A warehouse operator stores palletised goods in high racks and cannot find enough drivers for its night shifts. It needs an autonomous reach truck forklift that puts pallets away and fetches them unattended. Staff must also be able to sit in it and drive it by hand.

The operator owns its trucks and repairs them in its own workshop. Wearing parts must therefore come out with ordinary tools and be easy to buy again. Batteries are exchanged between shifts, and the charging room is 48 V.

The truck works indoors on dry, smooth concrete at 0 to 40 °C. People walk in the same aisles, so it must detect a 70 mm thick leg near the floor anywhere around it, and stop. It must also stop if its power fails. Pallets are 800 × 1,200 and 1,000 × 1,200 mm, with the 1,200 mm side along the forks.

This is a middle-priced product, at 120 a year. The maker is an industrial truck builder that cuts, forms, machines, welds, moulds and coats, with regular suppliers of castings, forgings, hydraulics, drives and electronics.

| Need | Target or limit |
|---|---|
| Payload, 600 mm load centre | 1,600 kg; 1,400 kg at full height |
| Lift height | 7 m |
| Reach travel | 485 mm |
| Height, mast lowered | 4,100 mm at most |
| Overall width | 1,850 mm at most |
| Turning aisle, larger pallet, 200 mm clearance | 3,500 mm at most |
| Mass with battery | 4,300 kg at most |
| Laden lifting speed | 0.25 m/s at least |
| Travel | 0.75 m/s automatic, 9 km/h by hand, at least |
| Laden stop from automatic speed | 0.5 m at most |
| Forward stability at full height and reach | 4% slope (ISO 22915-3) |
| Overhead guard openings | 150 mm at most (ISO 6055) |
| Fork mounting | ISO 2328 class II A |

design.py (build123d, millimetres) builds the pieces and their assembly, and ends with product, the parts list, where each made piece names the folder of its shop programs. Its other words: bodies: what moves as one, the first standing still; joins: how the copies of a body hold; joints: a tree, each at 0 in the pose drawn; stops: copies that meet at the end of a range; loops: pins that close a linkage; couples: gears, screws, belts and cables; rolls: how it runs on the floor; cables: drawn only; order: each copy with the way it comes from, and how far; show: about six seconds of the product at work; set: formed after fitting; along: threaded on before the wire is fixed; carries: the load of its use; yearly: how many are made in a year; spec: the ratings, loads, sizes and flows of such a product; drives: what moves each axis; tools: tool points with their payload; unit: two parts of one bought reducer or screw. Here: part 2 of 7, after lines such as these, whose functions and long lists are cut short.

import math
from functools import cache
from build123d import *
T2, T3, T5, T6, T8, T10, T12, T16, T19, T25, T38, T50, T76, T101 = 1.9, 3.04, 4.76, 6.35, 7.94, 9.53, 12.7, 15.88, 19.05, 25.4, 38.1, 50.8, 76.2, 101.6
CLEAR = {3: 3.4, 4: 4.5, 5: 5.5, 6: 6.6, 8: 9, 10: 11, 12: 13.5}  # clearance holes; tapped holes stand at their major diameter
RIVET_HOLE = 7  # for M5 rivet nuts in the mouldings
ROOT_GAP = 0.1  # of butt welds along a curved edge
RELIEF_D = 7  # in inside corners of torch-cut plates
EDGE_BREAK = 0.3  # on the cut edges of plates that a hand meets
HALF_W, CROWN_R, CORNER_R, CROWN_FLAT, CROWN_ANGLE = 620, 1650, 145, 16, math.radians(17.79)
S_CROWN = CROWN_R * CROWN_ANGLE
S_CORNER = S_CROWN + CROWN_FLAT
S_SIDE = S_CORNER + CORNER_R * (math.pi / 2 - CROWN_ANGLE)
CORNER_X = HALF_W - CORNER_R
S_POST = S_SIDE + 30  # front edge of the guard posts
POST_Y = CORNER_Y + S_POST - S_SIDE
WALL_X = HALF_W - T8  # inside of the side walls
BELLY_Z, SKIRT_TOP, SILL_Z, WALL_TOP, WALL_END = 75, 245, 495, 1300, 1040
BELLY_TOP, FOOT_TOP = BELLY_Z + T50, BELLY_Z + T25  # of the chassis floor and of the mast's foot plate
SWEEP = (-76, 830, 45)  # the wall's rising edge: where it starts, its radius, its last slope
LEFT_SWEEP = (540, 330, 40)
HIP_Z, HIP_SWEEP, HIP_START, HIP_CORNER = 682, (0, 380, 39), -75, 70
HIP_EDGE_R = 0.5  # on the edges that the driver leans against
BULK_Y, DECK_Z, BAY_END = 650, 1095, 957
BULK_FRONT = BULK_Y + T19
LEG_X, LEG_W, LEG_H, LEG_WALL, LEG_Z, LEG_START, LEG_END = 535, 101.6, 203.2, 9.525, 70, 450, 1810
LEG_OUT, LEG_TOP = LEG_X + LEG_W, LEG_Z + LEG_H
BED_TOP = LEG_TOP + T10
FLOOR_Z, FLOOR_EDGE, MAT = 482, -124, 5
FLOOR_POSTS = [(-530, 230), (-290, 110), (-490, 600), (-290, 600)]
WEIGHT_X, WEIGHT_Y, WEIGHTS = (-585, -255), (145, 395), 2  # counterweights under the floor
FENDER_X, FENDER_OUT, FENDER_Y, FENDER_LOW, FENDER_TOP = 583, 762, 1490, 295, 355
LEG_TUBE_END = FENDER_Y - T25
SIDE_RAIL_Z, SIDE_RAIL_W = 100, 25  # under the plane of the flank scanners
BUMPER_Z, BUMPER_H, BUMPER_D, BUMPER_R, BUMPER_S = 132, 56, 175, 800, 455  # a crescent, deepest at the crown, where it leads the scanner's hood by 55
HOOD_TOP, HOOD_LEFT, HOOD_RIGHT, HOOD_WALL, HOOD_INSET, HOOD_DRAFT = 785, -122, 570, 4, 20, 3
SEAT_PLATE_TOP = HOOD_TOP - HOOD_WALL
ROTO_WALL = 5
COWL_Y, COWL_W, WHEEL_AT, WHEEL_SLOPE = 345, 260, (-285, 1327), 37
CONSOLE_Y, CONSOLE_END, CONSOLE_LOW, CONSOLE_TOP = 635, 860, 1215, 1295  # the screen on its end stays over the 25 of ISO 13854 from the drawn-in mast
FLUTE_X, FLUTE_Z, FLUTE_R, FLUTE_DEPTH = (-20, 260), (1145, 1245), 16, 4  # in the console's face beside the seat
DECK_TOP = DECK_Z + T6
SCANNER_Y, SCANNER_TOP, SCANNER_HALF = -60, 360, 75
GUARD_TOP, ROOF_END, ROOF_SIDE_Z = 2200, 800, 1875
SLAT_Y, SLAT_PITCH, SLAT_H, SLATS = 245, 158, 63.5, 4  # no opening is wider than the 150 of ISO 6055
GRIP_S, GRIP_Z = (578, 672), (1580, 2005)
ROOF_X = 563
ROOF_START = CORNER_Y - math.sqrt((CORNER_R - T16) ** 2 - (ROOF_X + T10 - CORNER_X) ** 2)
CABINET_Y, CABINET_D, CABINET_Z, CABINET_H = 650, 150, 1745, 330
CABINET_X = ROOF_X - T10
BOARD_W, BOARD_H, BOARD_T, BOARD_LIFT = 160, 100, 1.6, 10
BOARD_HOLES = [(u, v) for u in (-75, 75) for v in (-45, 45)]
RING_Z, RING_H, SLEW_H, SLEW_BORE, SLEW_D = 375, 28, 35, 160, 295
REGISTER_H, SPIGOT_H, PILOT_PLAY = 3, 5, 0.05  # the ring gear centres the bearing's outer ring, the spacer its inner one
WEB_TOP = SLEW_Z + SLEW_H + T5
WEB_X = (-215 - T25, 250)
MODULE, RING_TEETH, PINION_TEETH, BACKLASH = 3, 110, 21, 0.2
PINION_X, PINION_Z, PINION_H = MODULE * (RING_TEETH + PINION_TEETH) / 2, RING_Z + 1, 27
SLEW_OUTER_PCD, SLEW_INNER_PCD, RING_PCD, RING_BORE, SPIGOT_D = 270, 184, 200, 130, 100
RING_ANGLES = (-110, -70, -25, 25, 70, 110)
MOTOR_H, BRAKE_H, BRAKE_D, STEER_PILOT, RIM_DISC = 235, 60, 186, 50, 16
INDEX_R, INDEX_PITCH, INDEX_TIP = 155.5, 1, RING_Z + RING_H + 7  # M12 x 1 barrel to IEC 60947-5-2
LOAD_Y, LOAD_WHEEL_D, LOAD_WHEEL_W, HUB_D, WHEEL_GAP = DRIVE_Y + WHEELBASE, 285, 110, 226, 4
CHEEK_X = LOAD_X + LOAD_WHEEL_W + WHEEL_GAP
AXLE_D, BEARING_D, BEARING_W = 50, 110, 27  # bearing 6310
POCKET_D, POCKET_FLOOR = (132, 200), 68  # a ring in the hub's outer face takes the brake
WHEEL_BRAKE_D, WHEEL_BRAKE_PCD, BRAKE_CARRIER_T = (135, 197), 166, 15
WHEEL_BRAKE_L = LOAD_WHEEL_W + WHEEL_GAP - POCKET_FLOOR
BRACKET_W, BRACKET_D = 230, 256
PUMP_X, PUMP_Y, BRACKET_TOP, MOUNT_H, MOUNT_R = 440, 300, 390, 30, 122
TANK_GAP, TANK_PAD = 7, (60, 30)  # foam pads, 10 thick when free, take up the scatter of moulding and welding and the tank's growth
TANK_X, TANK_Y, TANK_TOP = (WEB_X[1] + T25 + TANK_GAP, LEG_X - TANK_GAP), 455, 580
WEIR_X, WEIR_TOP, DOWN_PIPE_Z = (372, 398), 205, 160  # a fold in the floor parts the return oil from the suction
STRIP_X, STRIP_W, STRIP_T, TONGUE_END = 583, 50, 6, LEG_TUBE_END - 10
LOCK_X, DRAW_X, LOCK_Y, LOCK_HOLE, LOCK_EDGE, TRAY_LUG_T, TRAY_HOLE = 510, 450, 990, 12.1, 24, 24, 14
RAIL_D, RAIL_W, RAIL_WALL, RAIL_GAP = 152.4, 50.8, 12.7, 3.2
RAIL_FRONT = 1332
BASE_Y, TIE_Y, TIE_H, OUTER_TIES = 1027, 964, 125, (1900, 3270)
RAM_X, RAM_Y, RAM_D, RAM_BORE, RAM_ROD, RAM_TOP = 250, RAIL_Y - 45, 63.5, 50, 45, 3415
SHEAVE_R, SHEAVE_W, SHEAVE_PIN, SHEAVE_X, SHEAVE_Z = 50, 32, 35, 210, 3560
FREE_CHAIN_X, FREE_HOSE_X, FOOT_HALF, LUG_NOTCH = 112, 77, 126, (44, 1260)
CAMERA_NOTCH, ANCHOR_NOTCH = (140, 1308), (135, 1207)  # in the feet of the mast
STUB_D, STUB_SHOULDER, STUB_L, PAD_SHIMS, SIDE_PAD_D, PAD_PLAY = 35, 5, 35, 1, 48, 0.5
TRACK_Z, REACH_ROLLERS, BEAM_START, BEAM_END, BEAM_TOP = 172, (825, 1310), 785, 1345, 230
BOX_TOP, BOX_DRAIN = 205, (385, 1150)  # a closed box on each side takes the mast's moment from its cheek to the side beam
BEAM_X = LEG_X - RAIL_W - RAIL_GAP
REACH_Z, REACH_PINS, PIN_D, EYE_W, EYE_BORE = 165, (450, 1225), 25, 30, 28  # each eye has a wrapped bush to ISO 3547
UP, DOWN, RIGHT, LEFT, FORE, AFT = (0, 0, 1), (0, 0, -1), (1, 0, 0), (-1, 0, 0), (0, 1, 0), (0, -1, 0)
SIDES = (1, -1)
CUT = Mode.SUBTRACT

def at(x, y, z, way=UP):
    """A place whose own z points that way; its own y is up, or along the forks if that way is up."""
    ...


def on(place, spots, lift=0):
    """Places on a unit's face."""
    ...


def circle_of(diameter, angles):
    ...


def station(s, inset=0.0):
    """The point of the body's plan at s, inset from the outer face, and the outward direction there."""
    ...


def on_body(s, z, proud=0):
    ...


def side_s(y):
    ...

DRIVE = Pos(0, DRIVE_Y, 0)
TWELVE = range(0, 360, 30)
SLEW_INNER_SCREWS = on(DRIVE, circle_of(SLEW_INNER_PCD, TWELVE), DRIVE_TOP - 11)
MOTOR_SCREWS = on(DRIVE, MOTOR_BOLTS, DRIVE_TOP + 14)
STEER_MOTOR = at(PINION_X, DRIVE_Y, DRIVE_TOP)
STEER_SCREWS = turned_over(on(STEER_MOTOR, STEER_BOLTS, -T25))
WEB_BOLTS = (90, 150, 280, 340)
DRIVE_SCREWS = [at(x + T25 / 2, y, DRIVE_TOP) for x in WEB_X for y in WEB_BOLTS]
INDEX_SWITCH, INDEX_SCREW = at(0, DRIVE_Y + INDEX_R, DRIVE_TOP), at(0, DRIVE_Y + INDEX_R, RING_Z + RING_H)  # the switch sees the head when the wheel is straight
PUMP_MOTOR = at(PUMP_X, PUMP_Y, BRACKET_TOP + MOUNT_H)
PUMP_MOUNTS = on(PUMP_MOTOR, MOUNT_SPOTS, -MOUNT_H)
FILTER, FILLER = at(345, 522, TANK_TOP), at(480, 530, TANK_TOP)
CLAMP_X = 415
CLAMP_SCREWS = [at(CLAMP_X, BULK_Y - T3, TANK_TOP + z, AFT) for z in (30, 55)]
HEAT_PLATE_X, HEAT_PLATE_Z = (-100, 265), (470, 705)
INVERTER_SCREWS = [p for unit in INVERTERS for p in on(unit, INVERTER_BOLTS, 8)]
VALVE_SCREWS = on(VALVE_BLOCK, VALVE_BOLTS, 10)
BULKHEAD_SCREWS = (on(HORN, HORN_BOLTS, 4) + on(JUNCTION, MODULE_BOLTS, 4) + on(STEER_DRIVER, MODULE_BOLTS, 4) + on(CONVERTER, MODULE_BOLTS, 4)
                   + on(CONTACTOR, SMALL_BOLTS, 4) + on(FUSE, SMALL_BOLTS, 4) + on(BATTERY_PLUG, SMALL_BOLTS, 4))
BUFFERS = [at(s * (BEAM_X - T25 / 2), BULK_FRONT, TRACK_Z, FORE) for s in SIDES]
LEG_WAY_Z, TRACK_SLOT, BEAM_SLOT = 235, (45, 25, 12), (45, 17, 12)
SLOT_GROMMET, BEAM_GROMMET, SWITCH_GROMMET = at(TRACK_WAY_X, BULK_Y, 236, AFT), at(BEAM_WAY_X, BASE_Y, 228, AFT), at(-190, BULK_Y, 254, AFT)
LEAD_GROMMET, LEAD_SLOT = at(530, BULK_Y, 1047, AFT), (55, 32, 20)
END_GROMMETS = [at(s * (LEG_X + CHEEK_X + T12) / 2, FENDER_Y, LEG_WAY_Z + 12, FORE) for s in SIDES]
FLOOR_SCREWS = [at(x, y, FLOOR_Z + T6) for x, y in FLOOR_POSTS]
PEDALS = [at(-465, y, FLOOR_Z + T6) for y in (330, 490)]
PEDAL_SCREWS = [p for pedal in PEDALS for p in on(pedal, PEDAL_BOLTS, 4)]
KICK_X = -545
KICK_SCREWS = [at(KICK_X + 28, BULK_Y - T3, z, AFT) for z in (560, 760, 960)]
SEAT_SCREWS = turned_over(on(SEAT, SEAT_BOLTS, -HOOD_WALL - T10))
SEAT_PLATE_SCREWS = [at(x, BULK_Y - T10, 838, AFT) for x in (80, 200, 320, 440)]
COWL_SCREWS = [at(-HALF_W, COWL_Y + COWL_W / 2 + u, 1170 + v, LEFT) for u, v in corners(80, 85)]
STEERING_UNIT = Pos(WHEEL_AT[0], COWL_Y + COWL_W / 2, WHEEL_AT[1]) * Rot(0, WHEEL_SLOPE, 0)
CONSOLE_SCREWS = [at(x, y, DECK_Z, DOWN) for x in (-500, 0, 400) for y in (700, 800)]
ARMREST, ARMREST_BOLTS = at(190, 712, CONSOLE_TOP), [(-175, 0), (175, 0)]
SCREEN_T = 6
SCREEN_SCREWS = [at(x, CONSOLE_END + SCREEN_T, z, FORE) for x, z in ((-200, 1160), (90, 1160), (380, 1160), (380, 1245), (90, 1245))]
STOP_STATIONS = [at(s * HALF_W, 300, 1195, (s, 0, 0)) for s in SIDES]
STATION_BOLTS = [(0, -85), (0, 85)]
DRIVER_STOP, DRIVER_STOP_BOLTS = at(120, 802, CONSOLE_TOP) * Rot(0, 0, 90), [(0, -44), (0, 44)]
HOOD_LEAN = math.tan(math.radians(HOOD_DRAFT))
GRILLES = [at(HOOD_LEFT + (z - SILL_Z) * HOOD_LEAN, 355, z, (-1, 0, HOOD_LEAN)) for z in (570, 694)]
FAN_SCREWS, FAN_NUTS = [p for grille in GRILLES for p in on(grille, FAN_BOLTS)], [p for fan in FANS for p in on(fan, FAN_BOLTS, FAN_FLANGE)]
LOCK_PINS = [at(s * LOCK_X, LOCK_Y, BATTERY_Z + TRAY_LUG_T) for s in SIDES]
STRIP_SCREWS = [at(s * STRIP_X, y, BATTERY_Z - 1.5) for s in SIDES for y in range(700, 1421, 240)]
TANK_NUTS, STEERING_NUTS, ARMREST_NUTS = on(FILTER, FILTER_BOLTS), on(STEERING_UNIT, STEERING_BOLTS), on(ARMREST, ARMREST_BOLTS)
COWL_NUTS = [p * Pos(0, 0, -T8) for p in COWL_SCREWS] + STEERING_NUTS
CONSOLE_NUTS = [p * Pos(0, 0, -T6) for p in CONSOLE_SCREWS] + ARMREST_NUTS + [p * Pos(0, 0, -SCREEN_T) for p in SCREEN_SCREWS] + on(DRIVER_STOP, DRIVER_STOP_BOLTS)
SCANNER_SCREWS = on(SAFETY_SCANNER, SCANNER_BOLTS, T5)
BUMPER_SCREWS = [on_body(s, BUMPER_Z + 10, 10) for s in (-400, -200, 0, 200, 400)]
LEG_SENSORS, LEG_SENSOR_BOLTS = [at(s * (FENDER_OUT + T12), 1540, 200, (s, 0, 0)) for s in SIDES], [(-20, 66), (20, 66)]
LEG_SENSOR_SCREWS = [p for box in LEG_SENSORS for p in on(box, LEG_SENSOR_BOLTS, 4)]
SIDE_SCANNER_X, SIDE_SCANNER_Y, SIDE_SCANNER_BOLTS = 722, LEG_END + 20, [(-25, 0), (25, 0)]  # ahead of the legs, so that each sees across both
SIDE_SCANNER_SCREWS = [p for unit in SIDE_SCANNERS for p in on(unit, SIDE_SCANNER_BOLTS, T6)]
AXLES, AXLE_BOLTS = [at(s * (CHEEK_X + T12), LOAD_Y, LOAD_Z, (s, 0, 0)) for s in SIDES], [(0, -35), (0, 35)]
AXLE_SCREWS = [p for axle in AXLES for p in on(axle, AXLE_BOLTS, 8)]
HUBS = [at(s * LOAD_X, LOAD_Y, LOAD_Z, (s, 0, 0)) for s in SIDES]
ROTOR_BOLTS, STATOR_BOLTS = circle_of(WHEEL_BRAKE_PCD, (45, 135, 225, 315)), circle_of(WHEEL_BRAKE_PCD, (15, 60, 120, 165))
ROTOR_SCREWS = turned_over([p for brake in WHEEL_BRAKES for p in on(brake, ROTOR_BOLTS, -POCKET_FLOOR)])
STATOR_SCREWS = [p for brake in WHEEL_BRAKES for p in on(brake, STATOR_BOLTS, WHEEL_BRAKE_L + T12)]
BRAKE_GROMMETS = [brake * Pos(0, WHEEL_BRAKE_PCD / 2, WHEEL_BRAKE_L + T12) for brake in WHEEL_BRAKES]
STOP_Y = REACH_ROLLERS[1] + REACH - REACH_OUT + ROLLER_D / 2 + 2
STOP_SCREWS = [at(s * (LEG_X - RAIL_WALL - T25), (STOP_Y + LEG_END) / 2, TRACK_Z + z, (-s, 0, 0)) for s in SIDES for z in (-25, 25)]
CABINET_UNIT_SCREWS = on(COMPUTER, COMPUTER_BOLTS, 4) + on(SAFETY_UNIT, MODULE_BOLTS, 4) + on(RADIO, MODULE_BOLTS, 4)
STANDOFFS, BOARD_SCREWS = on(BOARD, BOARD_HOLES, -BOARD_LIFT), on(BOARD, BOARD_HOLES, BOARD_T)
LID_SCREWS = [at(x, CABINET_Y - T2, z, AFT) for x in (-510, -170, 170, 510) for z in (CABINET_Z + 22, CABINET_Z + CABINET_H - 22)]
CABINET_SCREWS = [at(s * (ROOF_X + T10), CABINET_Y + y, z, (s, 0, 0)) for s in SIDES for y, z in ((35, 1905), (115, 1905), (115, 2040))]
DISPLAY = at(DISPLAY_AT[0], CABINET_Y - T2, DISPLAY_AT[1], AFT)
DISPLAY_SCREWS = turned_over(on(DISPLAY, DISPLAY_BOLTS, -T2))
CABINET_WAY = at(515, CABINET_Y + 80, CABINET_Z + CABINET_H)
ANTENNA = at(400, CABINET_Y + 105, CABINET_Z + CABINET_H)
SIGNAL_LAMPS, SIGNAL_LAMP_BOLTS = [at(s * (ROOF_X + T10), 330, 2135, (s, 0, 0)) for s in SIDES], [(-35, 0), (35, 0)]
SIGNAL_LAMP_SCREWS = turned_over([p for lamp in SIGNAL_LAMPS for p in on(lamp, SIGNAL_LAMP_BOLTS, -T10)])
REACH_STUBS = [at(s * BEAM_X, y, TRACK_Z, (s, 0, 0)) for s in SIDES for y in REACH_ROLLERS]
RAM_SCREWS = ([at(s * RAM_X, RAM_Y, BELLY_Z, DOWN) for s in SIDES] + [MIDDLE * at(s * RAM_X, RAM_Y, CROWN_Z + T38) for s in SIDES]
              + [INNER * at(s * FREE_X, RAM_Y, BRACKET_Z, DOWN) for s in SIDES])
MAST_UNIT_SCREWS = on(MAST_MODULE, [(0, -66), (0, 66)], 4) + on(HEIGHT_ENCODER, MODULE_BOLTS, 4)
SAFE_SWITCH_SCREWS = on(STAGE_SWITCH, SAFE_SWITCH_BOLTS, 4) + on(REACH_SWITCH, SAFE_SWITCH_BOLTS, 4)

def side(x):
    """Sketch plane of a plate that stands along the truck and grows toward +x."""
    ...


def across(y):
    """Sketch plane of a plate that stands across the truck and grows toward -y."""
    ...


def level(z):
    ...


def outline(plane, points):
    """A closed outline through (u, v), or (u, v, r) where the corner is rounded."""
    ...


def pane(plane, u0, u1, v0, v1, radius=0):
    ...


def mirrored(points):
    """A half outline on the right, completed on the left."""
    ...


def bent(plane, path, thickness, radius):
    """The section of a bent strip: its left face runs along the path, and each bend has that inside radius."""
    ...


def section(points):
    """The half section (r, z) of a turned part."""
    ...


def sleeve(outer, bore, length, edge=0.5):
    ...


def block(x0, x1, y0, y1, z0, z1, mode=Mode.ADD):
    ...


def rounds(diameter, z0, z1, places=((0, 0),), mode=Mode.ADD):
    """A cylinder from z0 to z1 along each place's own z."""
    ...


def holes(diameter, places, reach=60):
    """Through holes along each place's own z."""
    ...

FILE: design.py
def reliefs(plane, depth, spots):
    """Clears inside corners (u, v, towards u, towards v) of a torch-cut outline, so that a square edge seats in them."""
    step = RELIEF_D / 2 / math.sqrt(2) - 0.1
    rounds(RELIEF_D, 0, depth, [Location(plane) * Pos(u + a * step, v + b * step) for u, v, a, b in spots], CUT)


def outlines(edge):
    return not edge.is_closed


def outlines_and_ways(edge):
    """Also the round holes that are wide enough for a hose or a finger."""
    return not edge.is_closed or edge.radius > 15


def dressed(blank, thickness, free=outlines, form=chamfer, size=EDGE_BREAK):
    """A cut plate with its outline and windows broken on both faces; free picks the edges."""
    with BuildPart() as plate:
        add(blank)
        rims = [(face, face.edges()) for face in plate.faces()]

        def square(edge):
            normals = [face.normal_at(edge @ 0.5) for face, rim in rims if edge in rim]
            return abs(normals[0].dot(normals[-1])) < 0.1

        form([e for e in plate.edges() if free(e) and abs(e.length - thickness) > 0.01 and square(e)], size)
    plate.part.blank = blank  # as the torch leaves it
    return plate.part


def blind(diameter, places, start, depth):
    """Drilled holes with their point, from start down each place's own z."""
    with BuildPart(mode=Mode.PRIVATE) as drill:
        revolve(section([(0, 1), (diameter / 2, 1), (diameter / 2, -depth), (0, -depth - 0.3 * diameter)]))
    with Locations(*[p * Pos(0, 0, start) for p in places]):
        add(drill.part, mode=CUT)


def countersunk(screw, places, sunk=0, depth=30):
    """Clearance holes with 90 degree seats for ISO 10642 screws whose faces lie at these places."""
    head, r = 1.12 * screw, CLEAR[screw] / 2
    with BuildPart(mode=Mode.PRIVATE) as drill:
        revolve(section([(0, sunk + 1), (head + sunk + 1, sunk + 1), (r, r - head), (r, -depth), (0, -depth)]))
    with Locations(*places):
        add(drill.part, mode=CUT)


def plan_edges(s0, s1, inset):
    """Lines and arcs of the body's plan from s0 to s1."""
    marks = sorted({s0, s1, *(k * s for s in (S_CROWN, S_CORNER, S_SIDE) for k in SIDES if s0 < k * s < s1)})
    for a, b in zip(marks, marks[1:]):
        start, middle, end = (station(s, inset)[0] for s in (a, (a + b) / 2, b))
        straight = S_CROWN < abs(a + b) / 2 < S_CORNER or abs(a + b) / 2 > S_SIDE
        Line(start, end) if straight else ThreePointArc(start, middle, end)


def band(z, s0, s1, thickness, inset=0):
    """The section of a rolled plate that follows the body's plan."""
    with BuildSketch(level(z)) as sketch:
        with BuildLine():
            plan_edges(s0, s1, inset)
            plan_edges(s0, s1, inset + thickness)
            for s in (s0, s1):
                Line(station(s, inset)[0], station(s, inset + thickness)[0])
        make_face()
    return sketch.sketch


def body_plan(z, inset, end):
    """All that lies inside the body's plan, up to y = end."""
    s = side_s(end)
    with BuildSketch(level(z)) as sketch:
        with BuildLine():
            plan_edges(-s, s, inset)
            Line(station(-s, inset)[0], station(s, inset)[0])
        make_face()
    return sketch.sketch


def rise(s, start, radius, slope):
    """Height of a sweep that leaves the level on an arc and runs on straight."""
    a, run = math.radians(slope), max(s - start, 0)
    curved = min(run, radius * math.sin(a))
    return radius - math.sqrt(radius**2 - curved**2) + (run - curved) * math.tan(a)


def sill(s):
    """Height of the wall's edge round the cab."""
    return SILL_Z + rise(s, *SWEEP) + rise(-s, *LEFT_SWEEP)


def between(low, high, s0, s1):
    """The room from one height to another along the body."""
    count = max(int((s1 - s0) / 14), 8)
    frames = []
    for k in range(count + 1):
        s = s0 + (s1 - s0) * k / count
        inner, outer = station(s, 22)[0], station(s, -6)[0]
        frames.append(Wire.make_polygon([p + Vector(0, 0, z) for p, z in ((inner, low(s)), (outer, low(s)), (outer, high(s)), (inner, high(s)))]))
    return Solid.make_loft(frames)


def gear_outline(teeth):
    """Involute spur teeth of 20 degrees, one of them on +x, with the fillet that the hob leaves."""
    pitch_r, pressure = MODULE * teeth / 2, math.radians(20)
    base_r, tip_r, root_r = pitch_r * math.cos(pressure), pitch_r + MODULE, pitch_r - 1.25 * MODULE
    half = (math.pi * MODULE / 2 - BACKLASH) / 2
    hob_half = math.pi * MODULE / 2 - half - 1.25 * MODULE * math.tan(pressure)

    def involute(r):
        a = math.acos(base_r / r)
        return r, half / pitch_r + math.tan(pressure) - pressure - math.tan(a) + a

    def trochoid(run):
        return math.hypot(root_r, run), math.pi / teeth - (hob_half - run) / pitch_r - math.atan2(run, root_r)

    run = 1.25 * MODULE / math.tan(pressure)
    start = max(trochoid(run)[0], base_r + 0.01)
    root = [trochoid(0), trochoid(run * 0.35), trochoid(run * 0.7), involute(start)]
    flank = [involute(start + (tip_r - start) * k / 3) for k in range(4)]
    point = lambda polar, way, k: (polar[0] * math.cos(way * polar[1] + 2 * math.pi * k / teeth), polar[0] * math.sin(way * polar[1] + 2 * math.pi * k / teeth))
    edges = []
    for k in range(teeth):
        edges += [Edge.make_spline([Vector(point(p, way, k)) for p in curve]) for way in SIDES for curve in (root, flank)]
        edges += [Edge.make_line(point(flank[-1], -1, k), point(flank[-1], 1, k)), Edge.make_line(point(root[0], 1, k), point(root[0], -1, k + 1))]
    return Face(Wire(edges))


def moulding(profile, length, edge, wall=0):
    """A rotomoulded body: its profile drawn out to a length with rounded edges; with a wall, the room inside it."""
    way = profile.faces()[0].normal_at()
    with BuildPart() as body:
        extrude(Pos(way * wall) * (offset(profile, -wall, mode=Mode.PRIVATE) if wall else profile), length - 2 * wall, dir=way)
        ends = body.faces().sort_by(Axis((0, 0, 0), way))
        fillet(ends[0].edges() + ends[-1].edges(), edge - wall)
    return body.part


def foot(width, height, screw, spots, thickness=4):
    """The mounting flange of a bought unit."""
    extrude(pane(Plane.XY, -width / 2, width / 2, -height / 2, height / 2, 5), thickness)
    holes(CLEAR[screw], spots, thickness)


def casing(width, height, z0, z1, radius=6):
    extrude(pane(level(z0), -width / 2, width / 2, -height / 2, height / 2, radius), z1 - z0)


# ================================================================ chassis weldment
@cache
def make_belly_plate():
    with BuildPart() as plate:
        extrude(body_plan(BELLY_Z, T16, BULK_Y), T50)
        extrude(pane(level(0), -195, -55, BULK_Y - 55, BULK_Y + 20, 10), LEG_TOP, mode=CUT)  # room and outlet for the horn
        for s in SIDES:
            block(s * LEG_X, s * HALF_W, LEG_START, BULK_Y, 0, LEG_TOP, CUT)
        reliefs(level(0), LEG_TOP, [(s * LEG_X, LEG_START, s, 1) for s in SIDES])
        extrude(outline(level(0), mirrored([(170, -10), (205, 160, 200), (205, 300, 150), (75, 415, 150)])), LEG_TOP, mode=CUT)  # the drive wheel swivels here
    return dressed(plate.part, T50)


@cache
def make_counterweight():
    (x0, x1), (y0, y1), (post_x, post_y) = WEIGHT_X, WEIGHT_Y, FLOOR_POSTS[0]
    with BuildPart() as slab:
        extrude(outline(Plane.XY, [(x1, y0, 10), (x1, y1, 10), (x0, y1, 10), (x0, post_y + 35, 10), (post_x + 30, post_y + 35, 25), (post_x + 30, y0, 10)]), T101)
    return slab.part


@cache
def make_skirt():
    with BuildPart() as plate:
        extrude(band(BELLY_Z, -side_s(LEG_START), side_s(LEG_START), T16), SKIRT_TOP - BELLY_Z)
        holes(6, BUMPER_SCREWS, 30)
        holes(10, [on_body(-300, BUMPER_Z)], 30)  # the bumper's lead
    return dressed(plate.part, T16)


def wall(way):
    """A side wall with its half of the drive end."""
    s0, s1 = sorted((0, way * side_s(WALL_END)))
    with BuildPart() as plate:
        extrude(band(SKIRT_TOP, s0, s1, T8), WALL_TOP - SKIRT_TOP)
        add(between(sill, lambda s: WALL_TOP + 50, *sorted((-way * 20, way * S_POST))), mode=CUT)
        with_corner = [(LEG_START, 0), (WALL_END + 50, 0), (WALL_END + 50, WALL_TOP + 50), (POST_Y + 50, WALL_TOP + 50), (POST_Y + 50, WALL_TOP),
                       (WALL_END, WALL_TOP, 90), (WALL_END, LEG_TOP), (LEG_START, LEG_TOP)]
        extrude(outline(side(way * HALF_W - 20), with_corner), 40, mode=CUT)
        box = STOP_STATIONS[way < 0]
        holes(5, on(box, STATION_BOLTS), 20)
        holes(14, [box], 20)
        if way < 0:
            holes(CLEAR[5], COWL_SCREWS, 20)
        else:
            holes(20, [on_body(35, 300)], 20)  # the scanner's cable
    return plate.part


def clear_of_seams(edge):
    """The walls are welded to the skirt, to the legs and to each other, and the right sill to the hip panel."""
    point = edge @ 0.5
    return outlines(edge) and point.Z > LEG_TOP + 1 and (point.X < -1 or point.Y > POST_Y + 1)


@cache
def make_right_wall():
    return dressed(wall(1), T8, clear_of_seams)


@cache
def make_left_wall():
    return dressed(wall(-1), T8, clear_of_seams)


@cache
def make_hip_panel():
    half = HIP_CORNER / 2 + 1
    with BuildPart() as plate:
        extrude(band(SILL_Z - 10, HIP_START, S_CROWN, T5), 600)
        add(between(lambda s: sill(s) + ROOT_GAP, lambda s: HIP_Z + rise(s, *HIP_SWEEP), HIP_START - 20, S_CROWN + 10), mode=Mode.INTERSECT)
        corner = Plane(on_body(HIP_START + HIP_CORNER / 2, SILL_Z + HIP_CORNER / 2))
        extrude(outline(corner, [(half, -half), (-half, -half, HIP_CORNER), (-half, half), (-2 * half, -2 * half)]), 20, both=True, mode=CUT)
    return dressed(plate.part, T5, lambda edge: (edge @ 0.5).Z > HIP_Z - HIP_CORNER and (edge @ 0.5).X < CORNER_X, fillet, HIP_EDGE_R)


def post(way):
    """A guard post: the corner of the body carried up, with a slot that makes a grip."""
    s0, s1 = sorted((way * S_CROWN, way * (S_POST - ROOT_GAP)))
    g0, g1 = sorted(way * s for s in GRIP_S)
    arch = lambda s: rise(abs(s - (g0 + g1) / 2), 0, 70, 60)
    with BuildPart() as plate:
        extrude(band(SILL_Z - 10, s0, s1, T16), GUARD_TOP - SILL_Z + 10)
        add(between(lambda s: 400, lambda s: sill(s) + ROOT_GAP, s0 - 20, s1 + 20), mode=CUT)
        add(between(lambda s: GRIP_Z[0] + arch(s), lambda s: GRIP_Z[1] - arch(s), g0, g1), mode=CUT)
    return plate.part


def above_wall(edge):
    """A post's foot is welded to the wall."""
    return (edge @ 0.5).Z > WALL_TOP


@cache
def make_right_post():
    return dressed(post(1), T16, above_wall)


@cache
def make_left_post():
    return dressed(post(-1), T16, above_wall)


@cache
def make_roof_beam():
    end = station(S_CROWN, T16)[0]
    with BuildPart() as plate:
        extrude(pane(across(end.Y), -end.X, end.X, GUARD_TOP - 112, GUARD_TOP - 12), T16)
    return dressed(plate.part, T16)


@cache
def make_roof_side():
    with BuildPart() as plate:
        extrude(outline(side(ROOF_X), [(ROOF_START, GRIP_Z[1] + 15), (ROOF_START + 70, GRIP_Z[1] + 15, 30), (ROOF_START + 90, ROOF_SIDE_Z - 15, 25), (ROOF_END, ROOF_SIDE_Z, 25),
                                       (ROOF_END, GUARD_TOP, 15), (ROOF_START, GUARD_TOP)]), T10)
        for k in range(5):
            extrude(pane(side(ROOF_X), 340 + 66 * k, 378 + 66 * k, 1940, 2035, 8), T10, mode=CUT)  # sight slots
        holes(CLEAR[8], CABINET_SCREWS[:3])
        holes(CLEAR[5], SIGNAL_LAMP_SCREWS[:2])
        holes(14, SIGNAL_LAMPS[:1])
    return dressed(plate.part, T10)


@cache
def make_roof_slat():
    with BuildPart() as bar:
        extrude(pane(side(-ROOF_X), -T19 / 2, T19 / 2, -SLAT_H, 0), 2 * ROOF_X)
    return bar.part


def oval(plane, slot, grow=0):
    """A way for hoses or leads, by its half width, half height and corner radius."""
    w, h, r = (size + grow for size in slot)
    return pane(plane, -w, w, -h, h, r)


@cache
def make_bulkhead():
    with BuildPart() as plate:
        extrude(outline(across(BULK_FRONT), mirrored([(LEG_X, BELLY_Z), (LEG_X, LEG_TOP), (WALL_X, LEG_TOP), (WALL_X, DECK_Z)])), T19)
        holes(100, [at(0, BULK_Y, REACH_Z + 8, AFT)])
        extrude(oval(Plane(LEAD_GROMMET), LEAD_SLOT), -T19, mode=CUT)  # passes the battery's plug
        extrude(oval(Plane(SLOT_GROMMET), TRACK_SLOT), -T19, mode=CUT)  # hoses and wires to the mast
        holes(20, [SWITCH_GROMMET])
        holes(6, BULKHEAD_SCREWS + INVERTER_SCREWS + KICK_SCREWS + CLAMP_SCREWS)
        holes(8, VALVE_SCREWS + BUFFERS)
        holes(10, SEAT_PLATE_SCREWS)
    return dressed(plate.part, T19)


@cache
def make_drive_web():
    x = WEB_X[1]
    with BuildPart() as plate:
        extrude(pane(side(x), 55, BULK_Y, BELLY_TOP, WEB_TOP), T25)
        extrude(pane(side(x), 400, 600, 190, 380, 40), T25, mode=CUT)  # way for hoses and wires
        blind(12, [at(x + T25 / 2, y, WEB_TOP) for y in WEB_BOLTS], 0, 32)
    return plate.part


@cache
def make_leg():
    with BuildPart() as tube:
        extrude(pane(across(LEG_TUBE_END), LEG_X, LEG_OUT, LEG_Z, LEG_TOP, 2 * LEG_WALL), LEG_TUBE_END - LEG_START - T6)
        extrude(pane(across(LEG_END), LEG_X + LEG_WALL, LEG_OUT - LEG_WALL, LEG_Z + LEG_WALL, LEG_TOP - LEG_WALL, LEG_WALL), LEG_END, mode=CUT)
    return tube.part


@cache
def make_leg_cap():
    with BuildPart() as plate:
        extrude(pane(across(T6), -LEG_W / 2, LEG_W / 2, LEG_Z, LEG_TOP, 2 * LEG_WALL), T6)
        holes(20, [at(0, 0, LEG_WAY_Z, AFT)])
    return plate.part


def channel(length):
    """Rolled mast channel along z, its back on y = 0, open toward +y."""
    half, inside = RAIL_D / 2, RAIL_D / 2 - RAIL_WALL
    rail = extrude(outline(Plane.XY, mirrored([(half, 0), (half, RAIL_W), (inside, RAIL_W), (inside, RAIL_WALL)])), length)
    chamfer(rail.edges().filter_by(Plane.XY), EDGE_BREAK)  # the sawn ends


@cache
def make_reach_track():
    with BuildPart() as rail:
        channel(LEG_END - BULK_FRONT)
        holes(8, [at(x, 0, (STOP_Y + LEG_END) / 2 - BULK_FRONT, FORE) for x in (-25, 25)])
    return rail.part


@cache
def make_track_bearer():  # backs the track's lower flange under the front roller
    top = TRACK_Z - RAIL_D / 2
    with BuildPart() as bar:
        block(LEG_X - RAIL_W, LEG_X, BULK_FRONT, LOAD_Y + 80, top - T25, top)
        chamfer(bar.edges().filter_by(Plane.XZ), EDGE_BREAK)  # the sawn ends
    return bar.part


@cache
def make_reach_stop():
    x = LEG_X - RAIL_WALL - T25
    with BuildPart() as plate:
        extrude(pane(side(x), STOP_Y, LEG_END, TRACK_Z - 58, TRACK_Z + 58, 3), T25)
        holes(CLEAR[8], STOP_SCREWS[:2])
    return plate.part


@cache
def make_leg_end():
    with BuildPart() as plate:
        extrude(pane(across(FENDER_Y), LEG_X, CHEEK_X + T12, LEG_Z, FENDER_LOW), T25)
        holes(20, END_GROMMETS[:1])  # the side scanner's cable
    return dressed(plate.part, T25)


@cache
def make_wheel_cheek():
    with BuildPart() as plate:
        extrude(outline(side(CHEEK_X), [(FENDER_Y, LEG_Z), (LOAD_Y + 70, LEG_Z, 60), (LEG_END, 110, 20), (LEG_END, 235, 40), (LOAD_Y, LEG_TOP, 200), (FENDER_Y, LEG_TOP)]), T12)
        holes(AXLE_D, AXLES[:1])
        holes(8, AXLE_SCREWS[:2])
        holes(CLEAR[10], STATOR_SCREWS[:4])
        holes(20, BRAKE_GROMMETS[:1])
    return dressed(plate.part, T12)


def fender(way):
    x0, x1 = sorted((way * (FENDER_X + T12), way * FENDER_OUT))
    with BuildPart() as plate:
        extrude(bent(side(x0), [(FENDER_Y, FENDER_LOW), (FENDER_Y, FENDER_TOP), (LEG_END - 60, FENDER_TOP), (LEG_END - 10, FENDER_TOP - 50)], T6, 10), x1 - x0)
    return dressed(plate.part, T6)


@cache
def make_right_fender():
    return fender(1)


@cache
def make_left_fender():
    return fender(-1)


def fender_end(low):
    return [(FENDER_Y, low), (FENDER_Y, FENDER_TOP, 10 + T6), (LEG_END - 60, FENDER_TOP, 10 + T6), (LEG_END, FENDER_LOW, 3)]


@cache
def make_inner_cheek():
    with BuildPart() as plate:
        extrude(outline(side(FENDER_X), fender_end(FENDER_LOW)), T12)
    return dressed(plate.part, T12)


@cache
def make_outer_cheek():
    with BuildPart() as plate:
        extrude(outline(side(FENDER_OUT), fender_end(SIDE_RAIL_Z - 8) + [(FENDER_Y + 105, FENDER_LOW, 25), (FENDER_Y + 105, SIDE_RAIL_Z - 8, 20)]), T12)
        holes(6, LEG_SENSOR_SCREWS[:2])
        holes(14, LEG_SENSORS[:1])
    return dressed(plate.part, T12)


@cache
def make_scanner_arm():
    with BuildPart() as plate:
        extrude(pane(level(FENDER_LOW - T6), SIDE_SCANNER_X - 38, FENDER_OUT + T12 + 6, LEG_END - 100, SIDE_SCANNER_Y + 45, 10), T6)
        holes(CLEAR[5], SIDE_SCANNER_SCREWS[:2])
    return plate.part


@cache
def make_side_rail():
    out, w = FENDER_OUT + T12, SIDE_RAIL_W
    with BuildPart() as plate:
        extrude(outline(level(SIDE_RAIL_Z), [(HALF_W, 225), (out, 395, 70), (out, FENDER_Y), (out - w, FENDER_Y), (out - w, 405, 70 - w), (HALF_W, 262)]), T25)
    return dressed(plate.part, T25)


@cache
def make_battery_bed():  # its tongues lie on the legs
    tongue, ledge, front = STRIP_X - STRIP_W / 2 - 3, LOCK_X - LOCK_EDGE, LOCK_Y + LOCK_EDGE
    with BuildPart() as plate:
        extrude(outline(level(LEG_TOP), mirrored([(WALL_X, BULK_FRONT), (WALL_X, TONGUE_END, 10), (tongue, TONGUE_END, 10), (tongue, front, 10), (ledge, front, 10), (ledge, BAY_END, 10)])), T10)
        holes(LOCK_HOLE, LOCK_PINS)
        holes(5, STRIP_SCREWS + SAFE_SWITCH_SCREWS[2:])
    return dressed(plate.part, T10)


@cache
def make_slide_strip():
    with BuildPart() as sheet:
        extrude(pane(level(BED_TOP), STRIP_X - STRIP_W / 2, STRIP_X + STRIP_W / 2, BULK_FRONT + 8, TONGUE_END - 3, 8), STRIP_T)
        countersunk(5, STRIP_SCREWS[:4], 1.5)
    return dressed(sheet.part, STRIP_T)


@cache
def make_battery_keeper():  # under the deck, 3 above the tray's end, so that the battery cannot rock
    with BuildPart() as bar:
        block(-T25 / 2, T25 / 2, BULK_FRONT + 2, BAY_END, DECK_Z - T19, DECK_Z)
    return bar.part


@cache
def make_deck():
    with BuildPart() as plate:
        extrude(pane(level(DECK_Z), -WALL_X, WALL_X, BULK_Y, BAY_END), T6)
        holes(CLEAR[5], CONSOLE_SCREWS)
    return dressed(plate.part, T6)


@cache
def make_floor_post():
    with BuildPart() as bar:
        rounds(38.1, 0, FLOOR_Z - BELLY_TOP)
        blind(8, [Pos()], FLOOR_Z - BELLY_TOP, 24)
    return bar.part


def lug(foot):
    top = REACH_Z - foot
    with BuildPart() as plate:
        extrude(outline(side(0), [(-28, 0), (28, 0), (28, top + 28, 26), (-28, top + 28, 26)]), T16)
        holes(PIN_D, [at(0, 0, top, RIGHT)])
    return plate.part


@cache
def make_reach_lug():
    return lug(BELLY_TOP)


@cache
def make_mast_lug():
    return lug(FOOT_TOP)


@cache
def make_pump_shelf():
    with BuildPart() as plate:
        extrude(pane(level(BRACKET_TOP - T8), PUMP_X - BRACKET_W / 2, PUMP_X + BRACKET_W / 2, PUMP_Y - BRACKET_D / 2, PUMP_Y + BRACKET_D / 2, 4), T8)
        holes(164, [PUMP_MOTOR])
        holes(8, PUMP_MOUNTS)
    return plate.part


@cache
def make_pump_stand():
    with BuildPart() as plate:
        extrude(pane(across(T8 / 2), -BRACKET_W / 2, BRACKET_W / 2, BELLY_TOP, BRACKET_TOP - T8), T8)
        extrude(outline(across(T8 / 2), mirrored([(35, 150, 20), (80, 325, 20)])), T8, mode=CUT)
    return plate.part


@cache
def make_scanner_hood():
    back = station(SCANNER_HALF - T3)[0].Y
    with BuildPart() as plate:
        path = [(SCANNER_HALF, back), (SCANNER_HALF, 2 * SCANNER_Y), (-SCANNER_HALF, 2 * SCANNER_Y), (-SCANNER_HALF, back)]
        extrude(bent(level(SKIRT_TOP), path, T3, 10), SCANNER_TOP - SKIRT_TOP)
    return plate.part


@cache
def make_scanner_roof():
    with BuildPart() as plate:
        extrude(outline(level(SCANNER_TOP), mirrored([(SCANNER_HALF, 2 * SCANNER_Y, 10 + T3), (SCANNER_HALF, 0)])), T5)
        holes(CLEAR[5], SCANNER_SCREWS)
    return plate.part


# ================================================================ drive unit
@cache
def make_drive_plate():
    with BuildPart() as plate:
        extrude(pane(level(WEB_TOP), WEB_X[0], WEB_X[1] + T25, 60, 400, 10), T25)
        holes(SPIGOT_D, [DRIVE * Pos(0, 0, WEB_TOP)])
        holes(STEER_PILOT, [STEER_MOTOR])
        holes(CLEAR[10], SLEW_INNER_SCREWS)
        rounds(17.5, 0, 20, SLEW_INNER_SCREWS, CUT)
        holes(10, MOTOR_SCREWS)
        holes(CLEAR[8], STEER_SCREWS)
        holes(CLEAR[12], DRIVE_SCREWS)
        holes(12, [INDEX_SWITCH])
    return plate.part


LOW_SPIGOT_R, TOP_SPIGOT_R, SPACER_R, SPACER_BORE = (SLEW_BORE - PILOT_PLAY) / 2, (SPIGOT_D - PILOT_PLAY) / 2, 106, 76
SPACER_SECTION = [(SPACER_BORE / 2, -SPIGOT_H), (LOW_SPIGOT_R - 0.5, -SPIGOT_H), (LOW_SPIGOT_R, 0.5 - SPIGOT_H), (LOW_SPIGOT_R, 0), (SPACER_R, 0), (SPACER_R, T5),
                  (TOP_SPIGOT_R, T5), (TOP_SPIGOT_R, T5 + SPIGOT_H - 0.5), (TOP_SPIGOT_R - 0.5, T5 + SPIGOT_H), (SPACER_BORE / 2, T5 + SPIGOT_H)]


@cache
def make_bearing_spacer():  # its spigots centre the slewing bearing under the motor
    with BuildPart() as ring:
        revolve(section(SPACER_SECTION))
        holes(CLEAR[10], circle_of(SLEW_INNER_PCD, TWELVE))
    return ring.part


RING_TIP, REGISTER_R, RING_SEAT, RING_RECESS = MODULE * (RING_TEETH + 2) / 2, (SLEW_D + PILOT_PLAY) / 2, RING_H - REGISTER_H, 2

RING_SECTION = [(RING_BORE / 2, 1), (RING_BORE / 2 + 1, 0), (RING_TIP, 0), (RING_TIP, RING_H), (REGISTER_R + 0.5, RING_H), (REGISTER_R, RING_H - 0.5), (REGISTER_R, RING_SEAT),
                (121, RING_SEAT), (119, RING_SEAT - RING_RECESS), (RING_BORE / 2, RING_SEAT - RING_RECESS)]


@cache
def make_ring_gear():
    with BuildPart() as gear:
        extrude(gear_outline(RING_TEETH), RING_H, dir=UP)
        revolve(section([(0, 0), *RING_SECTION[1::-1], *RING_SECTION[:3:-1], (0, RING_H)]), mode=CUT)  # pilot bore, relief for the bearing's inner ring, register for its outer one
        holes(10, circle_of(SLEW_OUTER_PCD, TWELVE))
        holes(5, [(0, INDEX_R)])
        holes(CLEAR[10], circle_of(RING_PCD, RING_ANGLES))
        rounds(17.5, 12, RING_H, circle_of(RING_PCD, RING_ANGLES), CUT)
    return gear.part


PINION_BORE, KEY_W, KEY_TOP, KEYWAY_R = 25, 8, 15.8, 0.5  # keyway to DIN 6885


@cache
def make_pinion():
    with BuildPart() as gear:
        extrude(gear_outline(PINION_TEETH), PINION_H, dir=UP)
        holes(PINION_BORE, [(0, 0)])
        extrude(pane(Plane.XY, 0, KEY_TOP, -KEY_W / 2, KEY_W / 2, KEYWAY_R), PINION_H, mode=CUT)
    return gear.part


@cache
def make_end_washer():
    with BuildPart() as plate:
        rounds(34, 0, T5)
        holes(CLEAR[8], [(0, 0)])
    return plate.part


@cache
def make_heat_plate():
    with BuildPart() as plate:
        extrude(pane(across(BULK_Y), *HEAT_PLATE_X, *HEAT_PLATE_Z, 6), T12)
        holes(CLEAR[6], INVERTER_SCREWS)
    return plate.part


def tank_body(wall=0):
    (x0, x1), (w0, w1) = TANK_X, WEIR_X
    points = [(x0, BELLY_TOP, 22), (w0, BELLY_TOP, 22), (w0, WEIR_TOP, 12), (w1, WEIR_TOP, 12), (w1, BELLY_TOP, 22), (x1, BELLY_TOP, 22), (x1, TANK_TOP, 22), (x0, TANK_TOP, 22)]
    return moulding(outline(across(BULK_Y), points), BULK_Y - TANK_Y, 16, wall)


TANK_OUTLET = at(PUMP_X, TANK_Y, 172, AFT)


@cache
def make_tank():
    with BuildPart() as shell:
        add(tank_body())
        add(tank_body(ROTO_WALL), mode=CUT)
        holes(50, [FILTER], 10)
        holes(40, [FILLER], 10)
        holes(32, [TANK_OUTLET], 10)
        holes(RIVET_HOLE, TANK_NUTS, 10)
    return shell.part


@cache
def make_tank_clamp():
    rear, top = TANK_Y - TANK_GAP, TANK_TOP + TANK_GAP
    with BuildPart() as plate:
        path = [(rear, TANK_TOP - 80), (rear, top), (BULK_Y, top), (BULK_Y, TANK_TOP + 70)]
        extrude(bent(side(CLAMP_X - 16), path[::-1], T3, 4), 32)
        holes(CLEAR[6], CLAMP_SCREWS)
    return plate.part


@cache
def make_tank_pad():  # as the tank squeezes it
    with BuildPart() as pad:
        casing(*TANK_PAD, 0, TANK_GAP, 2)
    return pad.part


# ================================================================ load wheels
def hub_section():
    r, seat, w = HUB_D / 2, BEARING_D / 2 - 0.015, LOAD_WHEEL_W  # N7 seats
    return [(seat, 1), (seat + 1, 0), (r - 1, 0), (r, 1), (r, w - 1), (r - 1, w), (seat + 1, w), (seat, w - 1),
            (seat, w - BEARING_W), (seat - 5, w - BEARING_W), (seat - 5, BEARING_W), (seat, BEARING_W)]


@cache
def make_wheel_hub():
    screws = [HUBS[0].inverse() * p for p in ROTOR_SCREWS[:4]]
    with BuildPart() as hub:
        revolve(section(hub_section()))
        revolve(pane(Plane.XZ, POCKET_D[0] / 2, POCKET_D[1] / 2, POCKET_FLOOR, LOAD_WHEEL_W), mode=CUT)
        countersunk(8, screws, depth=LOAD_WHEEL_W)
    return hub.part


@cache
def make_axle():
    r, length = AXLE_D / 2 - 0.015, CHEEK_X + T12 - LEG_X - 0.5
    with BuildPart() as pin:
        revolve(section([(0, 8), (43, 8), (44, 7), (44, 0), (r, 0), (r, 1 - length), (r - 1, -length), (0, -length)]))
        holes(CLEAR[8], AXLE_BOLTS, 10)
    return pin.part


@cache
def make_spacer(outer, bore, length):
    with BuildPart() as ring:
        revolve(sleeve(outer, bore, length))
    return ring.part


def make_wheel_spacer():
    return make_spacer(62, AXLE_D + 0.3, WHEEL_GAP - 0.1)


def make_bearing_sleeve():
    return make_spacer(62, AXLE_D + 0.3, LOAD_WHEEL_W - 2 * BEARING_W)


@cache
def make_wheel_brake_stator():  # coil, springs and armature, bolted to the cheek
    with BuildPart() as brake:
        revolve(pane(Plane.XZ, WHEEL_BRAKE_D[0] / 2, WHEEL_BRAKE_D[1] / 2, BRAKE_CARRIER_T + 0.2, WHEEL_BRAKE_L, 1))
        rounds(10, WHEEL_BRAKE_L - 16, WHEEL_BRAKE_L, STATOR_BOLTS, CUT)
        rounds(24, WHEEL_BRAKE_L - 8, WHEEL_BRAKE_L, [(0, WHEEL_BRAKE_PCD / 2)], CUT)  # socket
    return brake.part


@cache
def make_wheel_brake_rotor():  # the carrier of the friction discs, bolted to the hub
    with BuildPart() as carrier:
        revolve(sleeve(*WHEEL_BRAKE_D[::-1], BRAKE_CARRIER_T))
        holes(8, ROTOR_BOLTS)
    return carrier.part


# ================================================================ cab
def floor_blank(z, thickness):
    extrude(body_plan(z, T16 + 1.5, BULK_Y - 1), thickness)
    block(FLOOR_EDGE, HALF_W, -10, BULK_Y, z - 1, z + 20, CUT)
    holes(24, [at(-575, 600, z)])  # wires behind the kick panel


@cache
def make_floor_plate():
    with BuildPart() as plate:
        floor_blank(FLOOR_Z, T6)
        holes(CLEAR[8], FLOOR_SCREWS)
        holes(6, PEDAL_SCREWS)
        holes(12.7, PEDALS)
    return dressed(plate.part, T6)


@cache
def make_floor_mat():
    with BuildPart() as sheet:
        floor_blank(FLOOR_Z + T6, MAT)
        holes(20, FLOOR_SCREWS)
        for pedal in PEDALS:
            extrude(pane(Plane(pedal), -33, 78, -63, 63, 3), MAT, mode=CUT)
    return sheet.part


@cache
def make_kick_panel():
    with BuildPart() as plate:
        path = [(1 - WALL_X, POST_Y + 6), (KICK_X, POST_Y + 6), (KICK_X, BULK_Y), (KICK_X + 48, BULK_Y)]
        extrude(bent(level(SILL_Z), path, T3, 4), 520)
        holes(CLEAR[6], KICK_SCREWS)
    return dressed(plate.part, T3)


@cache
def make_seat_plate():  # four screws in the cab free the seat with the hood, and open the motor bay
    with BuildPart() as plate:
        extrude(bent(side(50), [(180, SEAT_PLATE_TOP), (BULK_Y - T10, SEAT_PLATE_TOP), (BULK_Y - T10, 860)], T10, 12), 420)
        holes(CLEAR[8], SEAT_SCREWS)
        holes(CLEAR[10], SEAT_PLATE_SCREWS)
    return plate.part


def hood_body(wall=0):
    """The motor hood before trimming; with a wall, the tool that it is drawn over."""
    low, far = SILL_Z - 30, BULK_Y + 60
    inset = HOOD_INSET + wall - 30 * HOOD_LEAN
    with BuildSketch(level(low)) as plan:
        add(body_plan(0, inset, far))
        with Locations((HOOD_LEFT - HOOD_INSET + inset, 0)):
            Rectangle(2000, 2000, align=(Align.MAX, Align.CENTER), mode=CUT)
        fillet(plan.vertices().group_by(Axis.X)[0].sort_by(Axis.Y)[0], 80 - wall)
    with BuildPart() as body:
        extrude(plan.sketch, HOOD_TOP - wall - low, taper=HOOD_DRAFT)
        fillet(body.edges().group_by(Axis.Z)[-1], 22 - wall)
    return body.part


@cache
def make_motor_hood():
    with BuildPart() as shell:
        add(hood_body())
        add(hood_body(HOOD_WALL), mode=CUT)
        block(-HALF_W, HOOD_RIGHT, 0, BULK_Y - 24, SILL_Z, HOOD_TOP + 10, Mode.INTERSECT)
        holes(CLEAR[8], SEAT_SCREWS, 30)
        holes(CLEAR[4], FAN_SCREWS, 10)
        holes(11, [p for grille in GRILLES for d, count in ((74, 15), (102, 20)) for p in on(grille, circle_of(d, range(0, 360, 360 // count)))], 10)
    return shell.part


DISH_R, TRAY_R = 800, 150
SCOOP_AT, SCOOP_SWEEP, SCOOP_R, SCOOP_DEPTH, SCOOP_LEAN = (-518, 1336), 110, 30, 10, 12


def cowl_body(wall=0):
    slope = Vector(math.cos(math.radians(WHEEL_SLOPE)), -math.sin(math.radians(WHEEL_SLOPE)))
    high, low = Vector(WHEEL_AT) - slope * 115, Vector(WHEEL_AT) + slope * 150
    points = [(-WALL_X, 1018, 40), (-470, 1018, 50), (-410, 1150, 120), (low.X - 30, low.Y - 55, 36), (low.X, low.Y, 36), (high.X, high.Y, 110), (-470, 1412, 200), (-WALL_X, 1350, 70)]
    with BuildPart() as body:
        add(moulding(outline(across(COWL_Y + COWL_W), points), COWL_W, 32, wall))
        for y, way in ((COWL_Y, AFT), (COWL_Y + COWL_W, FORE)):  # a shallow dish keeps each flat side from warping
            centre = at(-470, y, 1275, way) * Pos(0, 0, DISH_R - 4) * Rot(90, 0, 0)
            with Locations(centre):
                Sphere(DISH_R + wall, mode=CUT)
        with Locations(Pos(SCOOP_AT[0], COWL_Y - SCOOP_R + SCOOP_DEPTH, SCOOP_AT[1]) * Rot(0, 25, 0) * Rot(0, 0, -SCOOP_LEAN) * Pos(SCOOP_SWEEP, 0, 0) * Rot(90, 0, 0)):
            Torus(SCOOP_SWEEP, SCOOP_R + wall, mode=CUT)  # a curved scoop in the side, which runs out at both ends
    return body.part


COWL_WAY = at(-565, COWL_Y + COWL_W / 2, 1018, DOWN)


@cache
def make_steering_cowl():
    with BuildPart() as shell:
        add(cowl_body())
        add(cowl_body(ROTO_WALL), mode=CUT)
        holes(RIVET_HOLE, COWL_NUTS, 10)
        holes(14, [STEERING_UNIT, COWL_WAY], 10)
    return shell.part


def console_body(wall=0):
    half = WALL_X - 3
    points = [(-half, DECK_TOP, 32), (half, DECK_TOP, 32), (half, CONSOLE_TOP + 95, 50), (520, CONSOLE_TOP + 95, 50), (430, CONSOLE_TOP, 70),
              (-70, CONSOLE_TOP, 90), (-170, CONSOLE_LOW, 90), (-half, CONSOLE_LOW, 40)]
    with BuildPart() as body:
        add(moulding(outline(across(CONSOLE_END), points), CONSOLE_END - CONSOLE_Y, 26, wall))
        rounds(2 * (TRAY_R + wall), -10, 400, [at(-385, CONSOLE_Y, CONSOLE_LOW + TRAY_R - 8, FORE)], CUT)  # a trough stiffens the shelf
        r, length = FLUTE_R + wall, FLUTE_X[1] - FLUTE_X[0]
        for z in FLUTE_Z:
            flute = Plane(at(FLUTE_X[0], CONSOLE_Y + FLUTE_DEPTH - FLUTE_R, z, RIGHT) * Rot(0, 0, 180))
            revolve(flute * section([(0, -wall), (r, -wall, r - 1), (r, length + wall, r - 1), (0, length + wall)]), Axis(flute.origin, flute.z_dir), mode=CUT)
    return body.part


CONSOLE_WAY = at(560, CONSOLE_Y, 1180, AFT)


@cache
def make_console():
    with BuildPart() as shell:
        add(console_body())
        add(console_body(ROTO_WALL), mode=CUT)
        holes(RIVET_HOLE, CONSOLE_NUTS, 10)
        holes(14, [ARMREST, DRIVER_STOP], 10)
        holes(20, [CONSOLE_WAY], 10)
    return shell.part


@cache
def make_mast_screen():
    with BuildPart() as sheet:
        extrude(outline(across(CONSOLE_END + SCREEN_T), [(-235, 1130, 15), (450, 1130, 15), (450, 1490, 80), (65, 1490, 420), (-235, 1215, 40)]), SCREEN_T)
        holes(CLEAR[5], SCREEN_SCREWS)
    return dressed(sheet.part, SCREEN_T)


# ================================================================ control cabinet
@cache
def make_cabinet():
    low, top, back = CABINET_Z, CABINET_Z + CABINET_H, CABINET_Y + CABINET_D
    with BuildPart() as plate:
        path = [(CABINET_Y, top - 32), (CABINET_Y, top), (back, top), (back, low), (CABINET_Y, low), (CABINET_Y, low + 32)]
        extrude(bent(side(-CABINET_X), path, T5, 5), 2 * CABINET_X)
        holes(4, LID_SCREWS + CABINET_UNIT_SCREWS, 10)
        holes(3, STANDOFFS, 10)
        holes(50, [CABINET_WAY], 10)
        holes(CLEAR[12], [ANTENNA], 10)
        for k in range(8):
            extrude(pane(level(low), -495 + 28 * k, -487 + 28 * k, CABINET_Y + 40, back - 40, 3), T5, mode=CUT)  # vents under the computer
    return dressed(plate.part, T5)


@cache
def make_cabinet_end():
    with BuildPart() as plate:
        extrude(pane(side(CABINET_X), CABINET_Y, CABINET_Y + CABINET_D, CABINET_Z, CABINET_Z + CABINET_H, 5 + T5), T10)
        holes(8, CABINET_SCREWS[:3])
    return dressed(plate.part, T10)


@cache
def make_cabinet_lid():
    with BuildPart() as plate:
        extrude(pane(across(CABINET_Y), -CABINET_X, CABINET_X, CABINET_Z + 4, CABINET_Z + CABINET_H - 4, 4), T2)
        holes(CLEAR[4], LID_SCREWS + DISPLAY_SCREWS)
        holes(24, [DISPLAY])
    return dressed(plate.part, T2)


@cache
def make_interface_board():
    with BuildPart() as board:
        extrude(pane(Plane.XY, -BOARD_W / 2, BOARD_W / 2, -BOARD_H / 2, BOARD_H / 2), BOARD_T)
        holes(3.2, BOARD_HOLES)
    return board.part


# ================================================================ reach carriage and outer stage
def camera_notch():
    """The front edge of a foot of the mast, set back so that the lowered camera clears it at full down tilt."""
    return [(CAMERA_NOTCH[0] + 15, RAIL_FRONT), (*CAMERA_NOTCH, 12)]


@cache
def make_foot_plate():
    with BuildPart() as plate:
        extrude(outline(level(BELLY_Z), mirrored([(BEAM_X, BASE_Y), (BEAM_X, RAIL_FRONT), *camera_notch()])), T25)
        countersunk(12, RAM_SCREWS[:2])
        holes(6, MAST_UNIT_SCREWS[2:])
        holes(5, SAFE_SWITCH_SCREWS[:2])
        holes(12, [(s * BOX_DRAIN[0], BOX_DRAIN[1], BELLY_Z) for s in SIDES])  # vent and drain the boxes
        holes(44, [(s * FREE_CHAIN_X, RAM_Y + SHEAVE_R, BELLY_Z) for s in SIDES])  # the carriage's anchors dip into these as the chains are taken up
    return dressed(plate.part, T25, outlines_and_ways)


@cache
def make_side_beam():
    with BuildPart() as plate:
        points = [(BEAM_START, 115, 15), (BASE_Y - 100, 115, 50), (BASE_Y, FOOT_TOP), (BEAM_END, FOOT_TOP, 10), (BEAM_END, BEAM_TOP, 30), (BEAM_START, BEAM_TOP, 15)]
        extrude(outline(side(BEAM_X - T25), points), T25)
        holes(STUB_D, REACH_STUBS[:2])
    return dressed(plate.part, T25)


@cache
def make_draw_lug():  # takes a battery pin
    with BuildPart() as bar:
        block(DRAW_X - BEAM_X, BEAM_X - DRAW_X, -T38 / 2, T38 / 2, 0, T50)
        holes(TRAY_HOLE, [(0, 0)])
    return bar.part


@cache
def make_cross_beam():
    with BuildPart() as plate:
        extrude(outline(across(BASE_Y + T25), mirrored([(BEAM_X - T25, FOOT_TOP), (BEAM_X - T25, LEG_TOP - 10, 15)])), T25)
        holes(100, [at(0, BASE_Y, REACH_Z + 8, AFT)])
        extrude(oval(Plane(BEAM_GROMMET), BEAM_SLOT), -T25, mode=CUT)
    return dressed(plate.part, T25)
